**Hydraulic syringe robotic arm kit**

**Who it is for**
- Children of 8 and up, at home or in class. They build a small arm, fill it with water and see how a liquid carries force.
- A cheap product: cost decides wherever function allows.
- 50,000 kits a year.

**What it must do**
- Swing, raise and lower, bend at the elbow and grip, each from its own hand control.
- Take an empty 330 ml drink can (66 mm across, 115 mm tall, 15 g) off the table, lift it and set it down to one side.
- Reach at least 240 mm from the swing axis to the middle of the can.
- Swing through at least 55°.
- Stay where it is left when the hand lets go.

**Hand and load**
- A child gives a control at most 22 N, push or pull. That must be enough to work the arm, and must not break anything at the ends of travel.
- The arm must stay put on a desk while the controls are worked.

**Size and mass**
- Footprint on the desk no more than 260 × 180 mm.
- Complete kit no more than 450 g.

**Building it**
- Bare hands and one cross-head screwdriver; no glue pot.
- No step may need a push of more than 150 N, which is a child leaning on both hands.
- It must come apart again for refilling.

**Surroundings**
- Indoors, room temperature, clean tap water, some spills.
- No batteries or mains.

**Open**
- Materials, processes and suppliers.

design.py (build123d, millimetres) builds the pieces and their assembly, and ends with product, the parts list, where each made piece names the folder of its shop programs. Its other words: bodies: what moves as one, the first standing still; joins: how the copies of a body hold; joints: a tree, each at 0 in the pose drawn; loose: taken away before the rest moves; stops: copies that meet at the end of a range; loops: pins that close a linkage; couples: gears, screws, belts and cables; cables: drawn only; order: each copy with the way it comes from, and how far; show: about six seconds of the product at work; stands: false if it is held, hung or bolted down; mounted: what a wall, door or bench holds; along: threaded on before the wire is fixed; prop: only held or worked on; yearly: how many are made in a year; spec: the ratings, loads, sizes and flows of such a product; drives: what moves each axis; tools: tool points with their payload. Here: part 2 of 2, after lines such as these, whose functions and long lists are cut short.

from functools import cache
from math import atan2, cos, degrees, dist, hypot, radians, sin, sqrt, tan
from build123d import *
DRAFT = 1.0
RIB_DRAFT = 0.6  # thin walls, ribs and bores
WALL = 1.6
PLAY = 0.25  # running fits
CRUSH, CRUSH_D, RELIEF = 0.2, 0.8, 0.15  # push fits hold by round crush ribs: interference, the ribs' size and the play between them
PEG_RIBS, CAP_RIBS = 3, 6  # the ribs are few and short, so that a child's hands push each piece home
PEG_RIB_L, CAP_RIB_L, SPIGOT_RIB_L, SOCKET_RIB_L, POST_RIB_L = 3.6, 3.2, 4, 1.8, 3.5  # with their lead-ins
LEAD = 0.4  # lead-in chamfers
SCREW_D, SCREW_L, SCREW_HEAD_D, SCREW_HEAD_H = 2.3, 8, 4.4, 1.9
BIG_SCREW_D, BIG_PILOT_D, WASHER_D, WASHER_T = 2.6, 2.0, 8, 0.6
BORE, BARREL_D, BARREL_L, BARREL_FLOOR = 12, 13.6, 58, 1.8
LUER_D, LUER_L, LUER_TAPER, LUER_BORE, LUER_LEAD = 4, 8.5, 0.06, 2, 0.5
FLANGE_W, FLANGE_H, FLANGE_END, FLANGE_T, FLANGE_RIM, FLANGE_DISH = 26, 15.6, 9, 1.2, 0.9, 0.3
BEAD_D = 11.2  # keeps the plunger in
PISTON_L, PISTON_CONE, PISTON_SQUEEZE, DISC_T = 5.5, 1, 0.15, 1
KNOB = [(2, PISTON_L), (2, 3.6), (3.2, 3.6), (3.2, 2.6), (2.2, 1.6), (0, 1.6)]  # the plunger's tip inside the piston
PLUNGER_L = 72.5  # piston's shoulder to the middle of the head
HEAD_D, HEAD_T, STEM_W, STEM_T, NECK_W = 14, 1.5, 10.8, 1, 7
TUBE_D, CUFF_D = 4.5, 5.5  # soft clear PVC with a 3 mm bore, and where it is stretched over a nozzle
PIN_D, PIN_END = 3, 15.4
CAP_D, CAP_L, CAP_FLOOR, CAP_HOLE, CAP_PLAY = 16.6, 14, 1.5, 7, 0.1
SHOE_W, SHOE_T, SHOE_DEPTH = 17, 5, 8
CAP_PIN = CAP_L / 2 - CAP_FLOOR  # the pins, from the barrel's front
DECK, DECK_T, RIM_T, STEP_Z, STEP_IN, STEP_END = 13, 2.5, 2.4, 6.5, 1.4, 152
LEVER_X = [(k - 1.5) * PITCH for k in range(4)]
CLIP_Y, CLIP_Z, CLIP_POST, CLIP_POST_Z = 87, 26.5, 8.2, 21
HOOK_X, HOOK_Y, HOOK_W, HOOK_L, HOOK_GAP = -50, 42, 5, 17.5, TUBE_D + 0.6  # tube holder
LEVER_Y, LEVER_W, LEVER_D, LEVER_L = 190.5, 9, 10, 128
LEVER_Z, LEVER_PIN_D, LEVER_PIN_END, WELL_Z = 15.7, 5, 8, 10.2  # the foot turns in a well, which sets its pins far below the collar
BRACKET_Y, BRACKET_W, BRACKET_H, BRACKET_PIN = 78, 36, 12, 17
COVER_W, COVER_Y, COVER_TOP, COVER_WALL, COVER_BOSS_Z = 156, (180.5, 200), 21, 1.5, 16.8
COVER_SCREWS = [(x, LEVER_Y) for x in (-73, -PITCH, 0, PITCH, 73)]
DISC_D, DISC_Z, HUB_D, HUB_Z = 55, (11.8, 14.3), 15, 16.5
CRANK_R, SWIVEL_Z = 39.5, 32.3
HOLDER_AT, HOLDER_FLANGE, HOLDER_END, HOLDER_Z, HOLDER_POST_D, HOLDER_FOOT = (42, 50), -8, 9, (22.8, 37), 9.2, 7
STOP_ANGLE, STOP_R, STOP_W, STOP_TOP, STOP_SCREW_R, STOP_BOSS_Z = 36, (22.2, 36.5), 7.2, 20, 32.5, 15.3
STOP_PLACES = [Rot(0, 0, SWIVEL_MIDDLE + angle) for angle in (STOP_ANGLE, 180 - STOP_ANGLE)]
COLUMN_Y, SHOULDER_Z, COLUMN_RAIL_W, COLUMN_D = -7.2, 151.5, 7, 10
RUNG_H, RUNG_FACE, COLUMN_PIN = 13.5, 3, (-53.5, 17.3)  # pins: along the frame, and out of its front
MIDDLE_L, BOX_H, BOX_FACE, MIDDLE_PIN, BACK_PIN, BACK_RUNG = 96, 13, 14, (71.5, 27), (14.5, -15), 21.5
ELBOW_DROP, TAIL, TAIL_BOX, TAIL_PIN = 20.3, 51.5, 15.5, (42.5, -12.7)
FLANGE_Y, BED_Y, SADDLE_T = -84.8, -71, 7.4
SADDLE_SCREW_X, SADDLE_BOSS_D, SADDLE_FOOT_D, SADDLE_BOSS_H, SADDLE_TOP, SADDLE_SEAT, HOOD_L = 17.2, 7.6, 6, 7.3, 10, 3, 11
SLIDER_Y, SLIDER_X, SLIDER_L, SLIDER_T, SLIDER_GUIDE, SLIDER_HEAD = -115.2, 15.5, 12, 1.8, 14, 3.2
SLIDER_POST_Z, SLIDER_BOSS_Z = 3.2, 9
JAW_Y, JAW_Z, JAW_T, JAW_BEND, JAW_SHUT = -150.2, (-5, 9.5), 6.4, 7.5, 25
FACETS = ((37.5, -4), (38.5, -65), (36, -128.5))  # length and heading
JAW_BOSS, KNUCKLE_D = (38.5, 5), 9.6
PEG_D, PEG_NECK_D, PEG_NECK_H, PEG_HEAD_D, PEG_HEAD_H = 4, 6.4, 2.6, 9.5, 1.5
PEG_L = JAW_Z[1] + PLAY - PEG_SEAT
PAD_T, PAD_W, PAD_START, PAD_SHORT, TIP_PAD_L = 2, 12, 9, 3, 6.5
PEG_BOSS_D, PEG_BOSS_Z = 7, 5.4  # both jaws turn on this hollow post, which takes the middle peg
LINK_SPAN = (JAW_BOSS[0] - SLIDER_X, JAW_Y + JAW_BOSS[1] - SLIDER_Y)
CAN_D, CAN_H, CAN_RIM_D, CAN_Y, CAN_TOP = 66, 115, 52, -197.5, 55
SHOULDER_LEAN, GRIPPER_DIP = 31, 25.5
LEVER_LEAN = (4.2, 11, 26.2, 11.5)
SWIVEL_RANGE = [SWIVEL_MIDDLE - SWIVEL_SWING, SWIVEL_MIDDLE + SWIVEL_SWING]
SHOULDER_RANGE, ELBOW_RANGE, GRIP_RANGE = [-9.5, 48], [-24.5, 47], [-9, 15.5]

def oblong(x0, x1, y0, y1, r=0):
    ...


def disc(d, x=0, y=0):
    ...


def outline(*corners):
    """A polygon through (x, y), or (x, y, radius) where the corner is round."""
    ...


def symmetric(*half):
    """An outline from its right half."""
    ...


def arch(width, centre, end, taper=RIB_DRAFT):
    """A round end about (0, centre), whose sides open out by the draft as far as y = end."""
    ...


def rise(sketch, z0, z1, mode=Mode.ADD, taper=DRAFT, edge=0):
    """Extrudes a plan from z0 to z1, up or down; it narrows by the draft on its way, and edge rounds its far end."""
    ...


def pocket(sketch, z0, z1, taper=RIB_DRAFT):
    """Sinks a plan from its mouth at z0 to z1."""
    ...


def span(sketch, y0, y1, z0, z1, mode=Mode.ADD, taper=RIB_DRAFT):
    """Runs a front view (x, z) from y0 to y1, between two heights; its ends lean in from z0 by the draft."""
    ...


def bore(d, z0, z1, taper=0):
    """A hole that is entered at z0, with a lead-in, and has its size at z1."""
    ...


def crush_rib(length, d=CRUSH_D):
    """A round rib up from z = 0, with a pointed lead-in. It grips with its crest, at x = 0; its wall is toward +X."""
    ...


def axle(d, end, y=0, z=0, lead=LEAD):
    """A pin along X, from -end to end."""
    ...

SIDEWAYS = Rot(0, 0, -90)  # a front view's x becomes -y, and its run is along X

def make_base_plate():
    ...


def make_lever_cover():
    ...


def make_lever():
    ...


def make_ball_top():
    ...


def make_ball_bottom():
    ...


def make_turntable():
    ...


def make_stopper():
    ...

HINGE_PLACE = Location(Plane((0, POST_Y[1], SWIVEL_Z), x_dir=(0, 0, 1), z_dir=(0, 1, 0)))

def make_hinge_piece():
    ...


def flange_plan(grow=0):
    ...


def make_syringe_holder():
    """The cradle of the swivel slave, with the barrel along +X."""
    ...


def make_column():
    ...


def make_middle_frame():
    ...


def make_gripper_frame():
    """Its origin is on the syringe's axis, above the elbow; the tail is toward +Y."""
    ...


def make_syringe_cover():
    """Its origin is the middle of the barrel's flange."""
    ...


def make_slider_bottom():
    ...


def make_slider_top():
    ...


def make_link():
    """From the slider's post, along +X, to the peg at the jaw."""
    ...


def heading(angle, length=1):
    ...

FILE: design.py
def jaw_line(out, start=0, short=0):
    """The right jaw's corners, out beyond its middle line, from start to short of the plane where the tips meet."""
    (_, first), (_, last) = FACETS[0], FACETS[-1]
    corner, points = Vector(), [heading(first, start) + heading(first + 90, out)]
    for (length, a), (_, b) in zip(FACETS, FACETS[1:]):
        corner += heading(a, length)
        points.append(corner + heading((a + b) / 2 + 90, out / cos(radians(a - b) / 2)))
    across = heading(JAW_SHUT)
    return [*points, points[-1] + heading(last, (short - points[-1].dot(across)) / heading(last).dot(across))]


def jaw_band(inner, outer, start, short):
    sides = [[(p.X, p.Y, JAW_BEND + out)[: 3 if k in (1, 2) else 2] for k, p in enumerate(jaw_line(out, start, short))] for out in (inner, outer)]
    return outline(*sides[0], *reversed(sides[1]))


def jaw_parting(upper):
    return sum(JAW_Z) / 2 + (PLAY / 2 if upper else -PLAY / 2)


def jaw(upper):
    """A right-hand jaw about its pivot, with its knuckle in the upper or the lower half."""
    mid, half = jaw_parting(upper), JAW_T / 2
    own, other = JAW_Z[::-1] if upper else JAW_Z
    with BuildPart(mode=Mode.PRIVATE) as part:
        for z in JAW_Z:
            rise(jaw_band(-half, half, 0, PAD_T), mid, z, taper=RIB_DRAFT, edge=0.4)
        with Locations(Pos(*JAW_BOSS) * Rot(0, 0, -20)):
            for z in (JAW_Z[1], PLAY):
                rise(arch(KNUCKLE_D, 0, -7.4, 0), mid, z, taper=RIB_DRAFT)
            bore(PEG_D + PLAY, JAW_Z[1], 0, RIB_DRAFT)
            pocket(oblong(-3, 3, -4.8, -3.4), PLAY, JAW_Z[1] - WALL)  # cored from below
        for z in JAW_Z:
            pocket(jaw_band(1.4 - half, half - 1.4, KNUCKLE_D / 2 + 2, PAD_T + WALL), z, mid + (1 if z > mid else -1))
        rise(disc(KNUCKLE_D), mid, own, taper=RIB_DRAFT)
        pocket(disc(KNUCKLE_D + 3 * PLAY), other, mid)
        if upper:
            bore(PEG_D + PLAY, own, PEG_BOSS_Z, RIB_DRAFT)
            bore(PEG_BOSS_D + 0.1, mid, PEG_BOSS_Z + PLAY, RIB_DRAFT)  # the post narrows by its draft, which gives the play
        else:
            bore(PEG_BOSS_D + 0.15, own, mid, RIB_DRAFT)
    return part.part


@cache
def make_right_jaw():
    with BuildPart() as right:
        add(jaw(upper=False))
    return right.part


@cache
def make_left_jaw():
    with BuildPart() as left:
        mirror(jaw(upper=True), about=Plane.YZ)
    return left.part


@cache
def make_jaw_pad():
    """The strip that lines a jaw; turned over, it fits the other."""
    with BuildPart() as pad:
        lining = jaw_line(-JAW_T / 2 - PAD_T, PAD_START, PAD_SHORT)
        backing = jaw_line(-JAW_T / 2, PAD_START)[:3] + [lining[3] + heading(FACETS[2][1] + 90, PAD_T)]
        sides = [[(p.X, p.Y, r)[: 3 if k in (1, 2) else 2] for k, p in enumerate(line)] for line, r in ((lining, JAW_BEND - JAW_T / 2 - PAD_T), (backing, JAW_BEND - JAW_T / 2))]
        extrude(outline(*sides[0], *reversed(sides[1])), amount=PAD_W / 2, both=True)
    return pad.part


@cache
def make_tip_pad():
    with BuildPart() as pad:
        extrude(oblong(-TIP_PAD_L / 2, TIP_PAD_L / 2, -PAD_W / 2, PAD_W / 2, 0.6), amount=PAD_T)
    return pad.part


@cache
def make_peg():
    r, neck, head, top = PEG_D / 2, PEG_NECK_D / 2, PEG_HEAD_D / 2, PEG_NECK_H + PEG_HEAD_H
    with BuildPart() as peg:
        revolve(Plane.XZ * outline((0, -PEG_L), (r - LEAD, -PEG_L), (r, LEAD - PEG_L), (r, 0), (neck, 0.05), (neck, PEG_NECK_H - 0.05), (head, PEG_NECK_H), (head, top, 0.5), (0, top)), Axis.Z)
        pocket(oblong(-head + 1.4, head - 1.4, -0.6, 0.6), top, PEG_NECK_H + 0.4, DRAFT)
        pocket(oblong(-neck + 1.2, neck - 1.2, -0.55, 0.55), PEG_NECK_H + 0.4, 0.8, DRAFT)
    return peg.part


# ---- Syringes and their caps. A syringe's axis is Z, from the nozzle to the plunger's head; the pins lie along X.
@cache
def make_nozzle_cap():
    half = CAP_L / 2
    with BuildPart() as cap:
        rise(disc(CAP_D), 0, half)
        rise(disc(CAP_D), 0, -half, edge=1)
        add(axle(PIN_D, PIN_END))
        # the bore guides the barrel, and ribs grip it round its stiff floor, which leaves the piston free
        bore(BARREL_D + CAP_PLAY, half, CAP_FLOOR - half, RIB_DRAFT)
        with PolarLocations((BARREL_D - CRUSH) / 2 - 0.05, CAP_RIBS), Locations((0, 0, CAP_FLOOR - half)):
            crush_rib(CAP_RIB_L)
        pocket(disc(CAP_HOLE), -half, 0, 0)
    return cap.part


@cache
def make_plunger_cap():
    """Its T-slot opens toward +Z, and the plunger leaves along +Y."""
    half, r = SHOE_T / 2, SHOE_W / 2
    with BuildPart() as cap:
        span(disc(SHOE_W), -half, half, 0, -r, taper=DRAFT)
        span(symmetric((r, 0), (r - 0.3, SHOE_DEPTH, 4)), -half, half, 0, SHOE_DEPTH, taper=DRAFT)
        add(axle(PIN_D, PIN_END))
        span(arch(HEAD_D + 0.1, 0, SHOE_DEPTH), -HEAD_T / 2 - 0.1, HEAD_T / 2 + 0.1, SHOE_DEPTH, -r, Mode.SUBTRACT)
        span(arch(NECK_W + 0.3, 0, SHOE_DEPTH), 0, SHOE_T, SHOE_DEPTH, -r, Mode.SUBTRACT)
        # two ribs press the head against the lips
        with Locations(*[Pos(side * 5, CRUSH - HEAD_T / 2, -5.2) * SIDEWAYS for side in (-1, 1)]):
            crush_rib(10)
    return cap.part


@cache
def make_barrel():
    r, inside, flange, tip = BARREL_D / 2, BORE / 2, BARREL_L - FLANGE_T, LUER_D / 2
    with BuildPart() as barrel:
        wall = outline((LUER_BORE / 2, -LUER_L), (tip - LUER_LEAD, -LUER_L), (tip, LUER_LEAD - LUER_L), (tip + LUER_L * LUER_TAPER / 2, 0), (r, 0, 0.8), (r, BARREL_L), (BEAD_D / 2, BARREL_L), (BEAD_D / 2, flange), (inside, flange), (inside, BARREL_FLOOR), (LUER_BORE / 2, BARREL_FLOOR - PISTON_CONE))
        revolve(Plane.XZ * wall, Axis.Z)
        with BuildSketch(Plane.XY.offset(flange)):
            add(flange_plan())
            Circle(inside, mode=Mode.SUBTRACT)
        extrude(amount=FLANGE_T)
        with BuildSketch(Plane.XY.offset(BARREL_L)):  # each wing is dished inside a rim
            add(flange_plan(-FLANGE_RIM))
            Circle(r + FLANGE_RIM, mode=Mode.SUBTRACT)
        extrude(amount=-FLANGE_DISH, mode=Mode.SUBTRACT)
    return barrel.part


@cache
def make_piston():
    ridge, waist = BORE / 2 + PISTON_SQUEEZE, BORE / 2 - 0.4
    with BuildPart() as piston:
        ridges = [point for z in (0.6, PISTON_L / 2, PISTON_L - 0.7) for point in ((waist, z - 0.6), (ridge, z - 0.2), (ridge, z + 0.2), (waist, z + 0.6))]
        revolve(Plane.XZ * outline((0, -PISTON_CONE), *ridges, (waist, PISTON_L), *KNOB), Axis.Z)
    return piston.part


@cache
def make_plunger():
    foot, head, w, neck, notch = PISTON_L + DISC_T, PLUNGER_L - HEAD_T / 2, STEM_W / 2, NECK_W / 2, 22
    with BuildPart() as plunger:
        revolve(Plane.XZ * outline((0, foot), (BORE / 2 - PLAY / 2, foot), (BORE / 2 - PLAY / 2, PISTON_L), *KNOB), Axis.Z)
        stem = symmetric((w, foot), (w, notch - 1.5), (w - 2, notch), (w, notch + 1.5), (w, head - 17, 20), (neck, head - 6, 20), (neck, head))
        for plane in (Plane.XZ, Plane.YZ):
            extrude(plane * stem, amount=STEM_T / 2, both=True)
        rise(disc(HEAD_D), head, head + HEAD_T, taper=0)
    return plunger.part


# ---- Bought screws, and the can that the arm holds
def cross_screw(d, head_d, head_h, washer_d=0):
    with BuildPart(mode=Mode.PRIVATE) as screw:
        revolve(Plane.XZ * outline((0, -SCREW_L), (0.1 * d, -SCREW_L), (d / 2, 0.8 * d - SCREW_L), (d / 2, 0), (head_d / 2, 0), (head_d / 2, head_h, 0.55 * head_h), (0, head_h)), Axis.Z)
        if washer_d:
            rise(disc(washer_d), 0, WASHER_T, taper=0)
        with PolarLocations(0, 2, angular_range=180):
            span(symmetric((0.1 * d, 0.3 * head_h), (0.55 * d, head_h)), -0.25, 0.25, head_h, 0, Mode.SUBTRACT, 0)
    return screw.part


@cache
def make_screw():
    return cross_screw(SCREW_D, SCREW_HEAD_D, SCREW_HEAD_H)


@cache
def make_washer_head_screw():
    return cross_screw(BIG_SCREW_D, 5, 2.2, WASHER_D)


@cache
def make_can():
    r, rim, t = CAN_D / 2, CAN_RIM_D / 2, 0.4
    with BuildPart() as can:
        outside = [(0, -4), (rim - 4, -4), (rim - 3.2, -6), (rim - 2, -6), (rim - 1.2, 0), (rim, 0), (rim, -2.5), (rim - 0.4, -3), (r, -15, 3), (r, 7 - CAN_H, 4), (rim - 1.5, 2 - CAN_H), (rim - 2.5, -CAN_H), (rim - 4.5, -CAN_H), (rim - 6, 4 - CAN_H), (0, 9 - CAN_H)]
        inside = [(0, 9 + t - CAN_H), (rim - 5.7, 4 + t - CAN_H), (rim - 2, 2 + t - CAN_H), (r - t, 7.3 - CAN_H, 3.6), (r - t, -15.1, 2.6), (rim + 0.9, -6.5), (rim - 3.6, -6.5), (rim - 4.3, -4 - t), (0, -4 - t)]
        revolve(Plane.XZ * outline(*outside), Axis.Z)
        revolve(Plane.XZ * outline(*inside), Axis.Z, mode=Mode.SUBTRACT)
        with BuildSketch(Plane.XY.offset(-4)):  # the tab
            with Locations((5, 0)):
                RectangleRounded(24, 13, 6)
            with Locations((11, 0)):
                RectangleRounded(7, 9, 3, mode=Mode.SUBTRACT)
        extrude(amount=1)
        rise(disc(4), -3, -2.4, taper=20)
        pocket(oblong(-20, -8, -9, 9, 5), -3, -5, 0)
    return can.part


# ---- Where everything stands
COLUMN_AT = Pos(0, COLUMN_Y, SHOULDER_Z) * Rot(90, 0, 0)
MIDDLE_AT = COLUMN_AT * Rot(SHOULDER_LEAN, 0, 0)
SHOULDER, ELBOW = COLUMN_AT.position, (MIDDLE_AT * Pos(0, MIDDLE_L)).position
FORE_AT = Pos(ELBOW) * Rot(GRIPPER_DIP, 0, 0) * Pos(0, 0, ELBOW_DROP)
SLIDER_AT, JAW_AT = FORE_AT * Pos(0, SLIDER_Y), FORE_AT * Pos(0, JAW_Y)
LEVER_AT = [Pos(x, LEVER_Y, LEVER_Z) * Rot(90 + lean, 0, 0) for x, lean in zip(LEVER_X, LEVER_LEAN)]
CRANK_PIN = Vector(0, CRANK_R, SWIVEL_Z)
HOLDER_PIVOT = Vector(*HOLDER_AT, SWIVEL_Z)
HOLDER_PLACE = Pos(*HOLDER_AT) * Rot(0, 0, degrees(atan2(HOLDER_AT[1] - CRANK_R, HOLDER_AT[0])))


def spot(place, *point):
    return (place * Pos(*point)).position


def aim(start, end, across=(1, 0, 0)):
    """A place at start whose Z points to end."""
    return Location(Plane(start, x_dir=across, z_dir=end - start))


# The pins of the six syringes that have both caps: four masters, the shoulder slave and the elbow slave
TRUNNIONS = [(Vector(x, CLIP_Y, CLIP_Z), spot(place, 0, BRACKET_Y, BRACKET_PIN)) for x, place in zip(LEVER_X, LEVER_AT)]
TRUNNIONS += [(spot(COLUMN_AT, 0, *COLUMN_PIN), spot(MIDDLE_AT, 0, *MIDDLE_PIN)), (spot(MIDDLE_AT, 0, *BACK_PIN), spot(FORE_AT, 0, *TAIL_PIN))]
CAP_AT = [aim(*pins) for pins in TRUNNIONS]
# Syringe 7 is the swivel slave, syringe 8 the gripper slave
SWIVEL_AIM = aim(HOLDER_PIVOT, CRANK_PIN, (0, 0, 1))
BARREL_AT = [place * Pos(0, 0, -CAP_PIN) for place in CAP_AT]
BARREL_AT += [SWIVEL_AIM * Pos(0, 0, -HOLDER_FLANGE - BARREL_L) * Rot(0, 0, 90), FORE_AT * Pos(0, FLANGE_Y - FLANGE_T / 2 + BARREL_L) * Rot(90, 0, 0)]
HEAD_AT = [place * Pos(0, 0, dist(*pins)) for place, pins in zip(CAP_AT, TRUNNIONS)]
HEAD_AT += [SWIVEL_AIM * Pos(0, 0, dist(HOLDER_PIVOT, CRANK_PIN)), SLIDER_AT * Pos(0, SLIDER_HEAD) * Rot(90, 0, 0)]
SHOE_AT = [place * Rot(0, 0, turn) * Rot(-90, 0, 0) for place, turn in zip(HEAD_AT, (0, 0, 0, 0, 0, 180, 180))]

SCREW_AT = [Pos(x, y, COVER_BOSS_Z + WALL) for x, y in COVER_SCREWS]
SCREW_AT += [place * Pos(STOP_SCREW_R, 0, STOP_BOSS_Z + WALL) for place in STOP_PLACES]
SCREW_AT += [FORE_AT * Pos(side * SADDLE_SCREW_X, FLANGE_Y, SADDLE_SEAT) for side in (-1, 1)]
SCREW_AT += [SLIDER_AT * Pos(side * SLIDER_X, 0, SLIDER_POST_Z + WALL) for side in (-1, 1)]
LINK_AT = [SLIDER_AT * Pos(side * SLIDER_X, 0) * Rot(0, 0, degrees(atan2(LINK_SPAN[1], side * LINK_SPAN[0]))) for side in (-1, 1)]
PEG_AT = [JAW_AT * Pos(side * JAW_BOSS[0], abs(side) * JAW_BOSS[1], JAW_Z[1] + PLAY) * Rot(0, 0, 90) for side in (-1, 1, 0)]
PAD_AT = [JAW_AT * Pos(0, 0, sum(JAW_Z) / 2) * Rot(0, turn, 0) for turn in (180, 0)]
TIP_PLACE = Location(Plane(jaw_line(0, 0, PAD_T)[3], x_dir=heading(JAW_SHUT + 90), z_dir=-heading(JAW_SHUT)))

if __name__ == "__main__":
    assembly = Compound(children=[
        Pos() * make_base_plate(),  # Base plate-1
        Pos() * make_lever_cover(),  # Lever cover-1
        *[place * make_lever() for place in LEVER_AT],  # Lever
        *[place * Pos(0, LEVER_L) * Rot(-90, 0, 0) * make_ball_bottom() for place in LEVER_AT],  # Ball bottom
        *[place * Pos(0, LEVER_L) * Rot(-90, 0, 0) * make_ball_top() for place in LEVER_AT],  # Ball top
        Pos() * make_turntable(),  # Turntable-1
        *[place * make_stopper() for place in STOP_PLACES],  # Stopper
        HINGE_PLACE * make_hinge_piece(),  # Hinge piece-1
        HOLDER_PLACE * make_syringe_holder(),  # Syringe holder-1
        COLUMN_AT * make_column(),  # Column-1
        MIDDLE_AT * make_middle_frame(),  # Middle frame-1
        FORE_AT * make_gripper_frame(),  # Gripper frame-1
        FORE_AT * Pos(0, FLANGE_Y) * make_syringe_cover(),  # Syringe cover-1
        SLIDER_AT * make_slider_bottom(),  # Slider bottom-1
        SLIDER_AT * make_slider_top(),  # Slider top-1
        *[place * make_link() for place in LINK_AT],  # Link
        JAW_AT * make_left_jaw(),  # Left jaw-1
        JAW_AT * make_right_jaw(),  # Right jaw-1
        *[place * make_jaw_pad() for place in PAD_AT],  # Jaw pad
        *[place * TIP_PLACE * make_tip_pad() for place in PAD_AT],  # Tip pad
        *[place * make_peg() for place in PEG_AT],  # Peg
        *[place * make_nozzle_cap() for place in CAP_AT],  # Nozzle cap
        *[place * make_plunger_cap() for place in SHOE_AT],  # Plunger cap
        *[place * make_barrel() for place in BARREL_AT],  # Barrel
        *[place * Pos(0, 0, -PLUNGER_L) * make_plunger() for place in HEAD_AT],  # Plunger
        *[place * Pos(0, 0, -PLUNGER_L) * make_piston() for place in HEAD_AT],  # Piston
        *[place * make_screw() for place in SCREW_AT],  # Screw
        Pos(0, 0, HUB_Z + PLAY) * make_washer_head_screw(),  # Washer-head screw-1
        Pos(*HOLDER_AT, HOLDER_FOOT) * Rot(180, 0, 0) * make_washer_head_screw(),  # Washer-head screw-2
        FORE_AT * Pos(0, CAN_Y, CAN_TOP) * Rot(0, 0, 70) * make_can(),  # Can-1
    ])

RED, YELLOW, BLACK = "#c81e2d plastic", "#f5b511 plastic", "#141414 plastic"
MOULDED = {
    RED: ("Base plate", "Lever cover", "Stopper", "Hinge piece", "Syringe holder", "Syringe cover", "Slider bottom", "Slider top", "Link", "Left jaw", "Right jaw", "Peg"),
    YELLOW: ("Turntable", "Column", "Middle frame", "Gripper frame"),
    BLACK: ("Lever", "Ball bottom", "Ball top", "Nozzle cap", "Plunger cap"),
}
SYRINGE = "5 ml syringe, Luer slip, three-part, as a water cylinder"
X, Z = (1, 0, 0), (0, 0, 1)
SIDES = ("left", "right")


def way(place, *direction):
    return spot(place, *direction) - place.position


def hinge(name, on, moves, at, axis, limits=None):
    return {"name": name, "type": "hinge", "on": on, "moves": moves, "at": at, "axis": axis, **({"range": limits} if limits else {})}


def put(copies, side=Z, travel=30):
    return {"put": copies if isinstance(copies, list) else [copies], "from": side, "travel": travel}


def move(seconds, swivel=0, shoulder=0, elbow=0, grip=0):
    return {"move": {"swivel": swivel, "shoulder": shoulder, "elbow": elbow, "grip": grip}, "seconds": seconds}


UP, AHEAD = way(FORE_AT, 0, 0, 1), way(FORE_AT, 0, -1, 0)
# The body that carries each capped syringe's barrel, and the one that its plunger works
MOUNTS = [("base", f"lever {k}") for k in (1, 2, 3, 4)] + [("turret", "upper arm"), ("upper arm", "forearm"), ("base", "turret")]
PIVOTS = [pins[0] for pins in TRUNNIONS] + [HOLDER_PIVOT]
CIRCUITS = ((1, 8), (2, 6), (3, 5), (4, 7))
STROKE = {k: "grip" if k == 8 else f"stroke {k}" for k in range(1, 9)}
BARREL_BODY = {k: "forearm" if k == 8 else f"barrel {k}" for k in range(1, 9)}


def nozzle(k, leaving):
    """A tube's end on a syringe's nozzle, and the tube's way from there."""
    place = BARREL_AT[k - 1]
    ends = [[BARREL_BODY[k], spot(place, 0, 0, -z), way(place, 0, 0, -1 if leaving else 1)] for z in (2, LUER_L)]
    return ends if leaving else ends[::-1]


def piston(k, sense):
    return ["slider" if k == 8 else f"piston {k}", spot(HEAD_AT[k - 1], 0, 0, -PLUNGER_L - PISTON_CONE), way(HEAD_AT[k - 1], 0, 0, sense)]


def hooked(k):
    return ["base", (HOOK_X + (k + 0.5) * HOOK_GAP, HOOK_Y, DECK + HOOK_GAP / 2)]


def along(body, *points, place=Pos()):
    return [[body, spot(place, *point)] for point in points]


ROUTES = {
    1: [*along("forearm", (-2, -9, -4), (-5, -6, -9.5), place=FORE_AT), *along("upper arm", (-20, 85, 14), (-31, 53, -2), (-38, 5, -17), place=MIDDLE_AT),
        *along("base", (-49, 30, 114), (-47, 15, 64), (-53, 24, 20.5)), hooked(0), *along("base", (-51, 55, 16), (-57, 65, 14))],
    2: [*along("upper arm", (-1, -17, -5), place=MIDDLE_AT), *along("turret", (-25, 32, 104)), *along("base", (-36, 14, 54), (-43, 27, 17)), hooked(1),
        *along("base", (-34, 55, 16.5), (-27, 62, 14), (-23, 67, 13.5))],
    3: [*along("turret", (7, -12, 54), (-1, -3, 32.5), (-18, 6, 25.5)), *along("base", (-34, 20, 23.5)), hooked(2),
        *along("base", (-29, 52, 17), (-12, 55, 21), (9, 56, 17), (17, 64, 13))],
    4: [*along("barrel 7", (116, 62, 32)), *along("base", (124, 42, 25), (104, 27, 17.5), (80, 37, 20.5), (64, 59, 15), (62, 65, 13.5))],
}
WATER = {1: "#7cc576 plastic", 2: "#eec04a plastic", 3: "#e3d43a plastic", 4: "#58b8e8 plastic"}  # tinted to tell the circuits apart

product = {
    "name": "Hydraulic syringe robotic arm kit",
    "yearly": 50000,
    "pieces": {
        **{name: {"folder": name.lower().replace(" ", "_"), "material": "ABS", "finish": finish} for finish, names in MOULDED.items() for name in names},
        # The kit also holds an adhesive putty for the base, and stickers; neither is drawn
        "Jaw pad": {"folder": "jaw_pad", "material": "foam", "finish": "black foam"},
        "Tip pad": {"folder": "tip_pad", "material": "foam", "finish": "black foam"},
        "Barrel": {"bought": SYRINGE, "material": "PP", "finish": "clear"},
        "Plunger": {"bought": SYRINGE, "material": "PP", "finish": "#e6e6e8 plastic"},
        "Piston": {"bought": SYRINGE, "material": "rubber", "finish": "black rubber"},
        "Screw": {"bought": f"TAPPING {SCREW_D}x{SCREW_L}"},
        "Washer-head screw": {"bought": f"washer-head screw for plastics {BIG_SCREW_D} x {SCREW_L}, cross recess", "material": "steel", "finish": "zinc steel",
                              "threads": [{"male": True, "d": BIG_SCREW_D, "pitch": -1.1, "from": [0, 0, 0], "to": [0, 0, -SCREW_L]}]},
        "Can": {"bought": "empty 330 ml drink can", "material": "aluminium", "finish": "aluminium", "grams": 14, "prop": True},
    },
    "bodies": {
        "base": ["Base plate-1"],
        "turret": ["Turntable-1", "Column-1", "Hinge piece-1"],
        "upper arm": ["Middle frame-1"],
        "forearm": ["Gripper frame-1", "Syringe cover-1", "Barrel-8", "Screw-8", "Screw-9", "Peg-3"],
        "slider": ["Slider bottom-1", "Slider top-1", "Plunger-8", "Piston-8", "Screw-10", "Screw-11"],
        **{f"{side} link": [f"Link-{k}", f"Peg-{k}"] for k, side in enumerate(SIDES, 1)},
        **{f"{side} jaw": [f"{side.title()} jaw-1", f"Jaw pad-{k}", f"Tip pad-{k}"] for k, side in enumerate(SIDES, 1)},
        **{f"lever {k}": [f"Lever-{k}", f"Ball bottom-{k}", f"Ball top-{k}"] for k in range(1, 5)},
        **{f"barrel {k}": [f"Barrel-{k}", f"Nozzle cap-{k}"] for k in range(1, 7)},
        "barrel 7": ["Barrel-7", "Syringe holder-1", "Washer-head screw-2"],
        **{f"plunger {k}": [f"Plunger-{k}", f"Plunger cap-{k}"] for k in range(1, 8)},
        **{f"piston {k}": [f"Piston-{k}"] for k in range(1, 8)},
        "can": ["Can-1"],
    },
    "joins": [
        ["Column-1", "Turntable-1", "press"],
        ["Hinge piece-1", "Turntable-1", "press"],
        ["Barrel-7", "Syringe holder-1", "snap"],
        ["Peg-3", "Gripper frame-1", "press"],
        ["Middle frame-1", "Column-1", "snap"],
        ["Gripper frame-1", "Middle frame-1", "snap"],
        *[[f"Nozzle cap-{k}", fork, "snap"] for k, fork in enumerate(["Base plate-1"] * 4 + ["Column-1", "Middle frame-1"], 1)],
        *[[f"Plunger cap-{k}", fork, "snap"] for k, fork in enumerate([f"Lever-{k}" for k in range(1, 5)] + ["Middle frame-1", "Gripper frame-1", "Hinge piece-1"], 1)],
        *[[f"Peg-{k}", f"Link-{k}", "press"] for k in (1, 2)],
        # The pads are self-adhesive: the builder peels them and sticks them on
        *[[f"{pad}-{k}", f"{side.title()} jaw-1", "glue"] for k, side in enumerate(SIDES, 1) for pad in ("Jaw pad", "Tip pad")],
        *[[f"Ball top-{k}", f"Ball bottom-{k}", "weld"] for k in range(1, 5)],  # ultrasonic, at the factory
        *[[f"Ball bottom-{k}", f"Lever-{k}", "press"] for k in range(1, 5)],
        *[[f"Nozzle cap-{k}", f"Barrel-{k}", "press"] for k in range(1, 7)],
        # The plunger's head slides into a T-slot, whose lips carry push and pull; two ribs only keep it from sliding out
        *[[f"Plunger cap-{k}", f"Plunger-{k}", "press"] for k in range(1, 8)],
    ],
    "joints": [
        hinge("swivel", "base", "turret", (0, 0, DISC_Z[0]), Z, SWIVEL_RANGE),
        hinge("shoulder", "turret", "upper arm", SHOULDER, X, SHOULDER_RANGE),
        hinge("elbow", "upper arm", "forearm", ELBOW, X, ELBOW_RANGE),
        {"name": "grip", "type": "slide", "on": "forearm", "moves": "slider", "at": SLIDER_AT.position, "axis": AHEAD, "range": GRIP_RANGE},
        *[hinge(f"{side} jaw", "forearm", f"{side} jaw", JAW_AT.position, UP) for side in SIDES],
        *[hinge(f"{side} link", "slider", f"{side} link", place.position, UP) for side, place in zip(SIDES, LINK_AT)],
        *[hinge(f"lever {k}", "base", f"lever {k}", place.position, X) for k, place in enumerate(LEVER_AT, 1)],
        *[hinge(f"trunnion {k}", on, f"barrel {k}", at, Z if k == 7 else X) for k, ((on, _), at) in enumerate(zip(MOUNTS, PIVOTS), 1)],
        *[{"name": STROKE[k], "type": "slide", "on": f"barrel {k}", "moves": f"piston {k}", "at": spot(place, 0, 0, -PLUNGER_L), "axis": way(place, 0, 0, 1)} for k, place in enumerate(HEAD_AT[:7], 1)],
        *[hinge(f"cap pin {k}", works, f"plunger {k}", place.position, Z if k == 7 else X) for k, ((_, works), place) in enumerate(zip(MOUNTS, HEAD_AT), 1)],
        # The can is no part of the arm: only the friction of the squeezed pads holds it, and open jaws would let it go
        {"name": "can", "type": "slide", "on": "forearm", "moves": "can", "at": spot(FORE_AT, 0, CAN_Y, 0), "axis": UP, "range": [0, 90], "loose": True},
    ],

    "loops": [
        *[{"between": [f"plunger {k}", f"piston {k}"], "type": "ball", "at": spot(place, 0, 0, KNOB[3][1] - PLUNGER_L), "axis": way(place, 0, 0, 1)} for k, place in enumerate(HEAD_AT[:7], 1)],
        *[{"between": [f"barrel {k}", f"plunger {k}"], "type": "slot", "at": spot(place, 0, 0, PISTON_L + DISC_T / 2 - PLUNGER_L), "axis": Z if k == 7 else X, "along": way(place, 0, 0, 1)} for k, place in enumerate(HEAD_AT[:7], 1)],
        *[{"between": [f"{side} link", f"{side} jaw"], "at": place.position, "axis": UP} for side, place in zip(SIDES, PEG_AT)],
    ],
    "couples": [{"follows": STROKE[master], "drive": STROKE[slave], "ratio": -1, "cable": True} for master, slave in CIRCUITS],
    "stops": [{"joint": "swivel", "at": angle, "between": ["Turntable-1", f"Stopper-{k}"]} for k, angle in enumerate(SWIVEL_RANGE, 1)]
    + [{"joint": joint, "at": end, "between": [f"Lever-{k}", "Lever cover-1"]} for k, joint, end in ((1, "grip", GRIP_RANGE[0]), (2, "elbow", ELBOW_RANGE[0]), (3, "shoulder", SHOULDER_RANGE[1]))]
    + [{"joint": joint, "at": end, "between": [f"Piston-{k}", f"Barrel-{k}"]} for k, joint, end in ((2, "elbow", ELBOW_RANGE[1]), (3, "shoulder", SHOULDER_RANGE[0]))],
    # A slave pushes with 20 N net of seal friction, 30 N at most, and a hand's stroke takes 1 to 2 s. Seal friction holds a pose.
    "drives": [
        {"joint": "swivel", "by": ["Barrel-7", "Plunger-7"], "rated": 0.6, "peak": 0.9, "speed": 50},
        {"joint": "shoulder", "by": ["Barrel-5", "Plunger-5"], "rated": 0.7, "peak": 1.05, "speed": 40},
        {"joint": "elbow", "by": ["Barrel-6", "Plunger-6"], "rated": 0.65, "peak": 1.0, "speed": 40},
        {"joint": "grip", "by": ["Barrel-8", "Plunger-8"], "rated": 20, "peak": 30, "speed": 20},
    ],
    "tools": [{"on": "Gripper frame-1", "at": spot(FORE_AT, 0, CAN_Y, 0), "payload_kg": 0.015}],
    # No electrics: the hand is the supply, and the arm stops when the hand does. Four closed water circuits of 6 to 8 ml, each one tube from
    # master to slave: lever 1 to the gripper, 2 to the elbow, 3 to the shoulder, 4 to the swivel. A tube is stretched over its nozzles, with no clamp.
    "cables": [{"d": TUBE_D, "finish": "clear", "through": [*nozzle(slave, True), *ROUTES[master], *nozzle(master, False)]} for master, slave in CIRCUITS]
    + [{"d": CUFF_D, "finish": "clear", "through": nozzle(k, True)} for k in STROKE]
    + [{"d": LUER_BORE - 0.2, "finish": WATER[master], "through": [piston(slave, -1), *nozzle(slave, True), *ROUTES[master], *nozzle(master, False), piston(master, 1)]} for master, slave in CIRCUITS]
    + [{"d": BORE - 0.4, "finish": WATER[master], "through": [[BARREL_BODY[k], spot(BARREL_AT[k - 1], 0, 0, BARREL_FLOOR), way(BARREL_AT[k - 1], 0, 0, 1)], piston(k, 1)]} for master, slave in CIRCUITS for k in (master, slave)],
    # The buyer builds the kit. Each master is filled to 5.2 ml, bled and joined to its empty slave by the tube before either is fitted; those steps are left out
    "order": [
        put("Base plate-1"),
        put("Syringe holder-1"),
        put("Washer-head screw-2", (0, 0, -1)),
        put("Turntable-1"),
        put("Washer-head screw-1"),
        put(["Stopper-1", "Stopper-2"]),
        put(["Screw-6", "Screw-7"]),
        *[step for k, place in enumerate(LEVER_AT, 1) for step in (
            {"group": f"lever {k}", "steps": [
                put(f"Lever-{k}"),
                {"group": f"ball {k}", "steps": [put(f"Ball bottom-{k}"), put(f"Ball top-{k}", way(place, 0, 1, 0))]},
                put(f"@ball {k}", way(place, 0, 1, 0)),
            ]},
            put(f"@lever {k}"),
        )],
        {"put": ["Lever cover-1"], "path": [[0, 0, 8], [0, 40, 0]]},
        put([f"Screw-{k}" for k in range(1, 6)]),
        *[{"group": f"syringe {k}", "steps": [
            put([f"Barrel-{k}", f"Plunger-{k}", f"Piston-{k}"]),
            *([put(f"Nozzle cap-{k}", way(place, 0, 0, -1))] if k < 7 else []),
            put(f"Plunger cap-{k}", way(SHOE_AT[k - 1], 0, 0, -1)),
            *([put("Hinge piece-1", (0, -1, 0))] if k == 7 else []),
        ]} for k, place in enumerate(BARREL_AT[:7], 1)],
        {"group": "gripper", "steps": [
            put("Gripper frame-1"),
            put(["Barrel-8", "Plunger-8", "Piston-8"], UP),
            put("Syringe cover-1", UP),
            put(["Screw-8", "Screw-9"], UP),
            put("Slider bottom-1", -UP),
            put(["Link-1", "Link-2"], UP),
            put("Slider top-1", UP),
            put(["Screw-10", "Screw-11"], UP),
            *[step for k, side in ((2, "right"), (1, "left")) for step in (
                {"group": f"{side} jaw", "steps": [
                    put(f"{side.title()} jaw-1"),
                    put(f"Jaw pad-{k}", way(PAD_AT[k - 1], *heading(FACETS[1][1] - 90))),
                    put(f"Tip pad-{k}", way(PAD_AT[k - 1] * TIP_PLACE, 0, 0, 1)),
                ]},
                put(f"@{side} jaw", UP),
            )],
            put(["Peg-1", "Peg-2", "Peg-3"], UP),
        ]},
        {"group": "arm", "steps": [put("Middle frame-1"), put("@gripper", UP), put("Column-1", way(COLUMN_AT, 0, 0, 1))]},
        put("@arm"),
        put("@syringe 5", way(COLUMN_AT, 0, -0.27, 1)),
        put("@syringe 6", way(MIDDLE_AT, 0, 0, -1)),
        put("@syringe 7"),
        *[{"put": [f"@syringe {k}"], "path": [[0, -5, 5], [0, -10, 18], [0, -30, 20]]} for k in range(1, 5)],
        put("Can-1", UP, 90),
    ],
    "show": [
        move(0.8, swivel=30),
        move(1.1, swivel=30, shoulder=35, elbow=-14),
        move(0.6, swivel=30, shoulder=35, elbow=-14, grip=GRIP_RANGE[0]),
        move(0.6, swivel=30, shoulder=35, elbow=-14),
        move(1.1, swivel=30, shoulder=-5),
        move(1.4, swivel=-25, elbow=30),
        move(0.9),
    ],
    # It stands by itself, but a hand on a lever would shift it: putty or four household screws hold the base to the table
    "stands": False,
    "mounted": ["Base plate-1"],
    "spec": {
        "grams": 390,
        "flows": [{"of": "water", "bar": 1.8, "in": spot(BARREL_AT[master - 1], 0, 0, BARREL_FLOOR + 1), "out": spot(BARREL_AT[slave - 1], 0, 0, BARREL_FLOOR + 1), "bore": LUER_BORE} for master, slave in CIRCUITS],
        "work": [{"drive": "grip", "by": "fluid", "out": "right jaw", "travel": 35, "newtons": 150, "rated": 20}],
        # A hand pushes each lever, and pulls an outer and an inner one against their collars
        "loads": [{"on": f"Ball top-{k}", "newtons": 22, "way": (0, sense, 0)} for sense, levers in ((-1, (1, 2, 3, 4)), (1, (1, 2))) for k in levers]
        + [{"on": "Gripper frame-1", "newtons": 0.15, "way": (0, 0, -1), "at": JAW_AT.position}],
    },
}
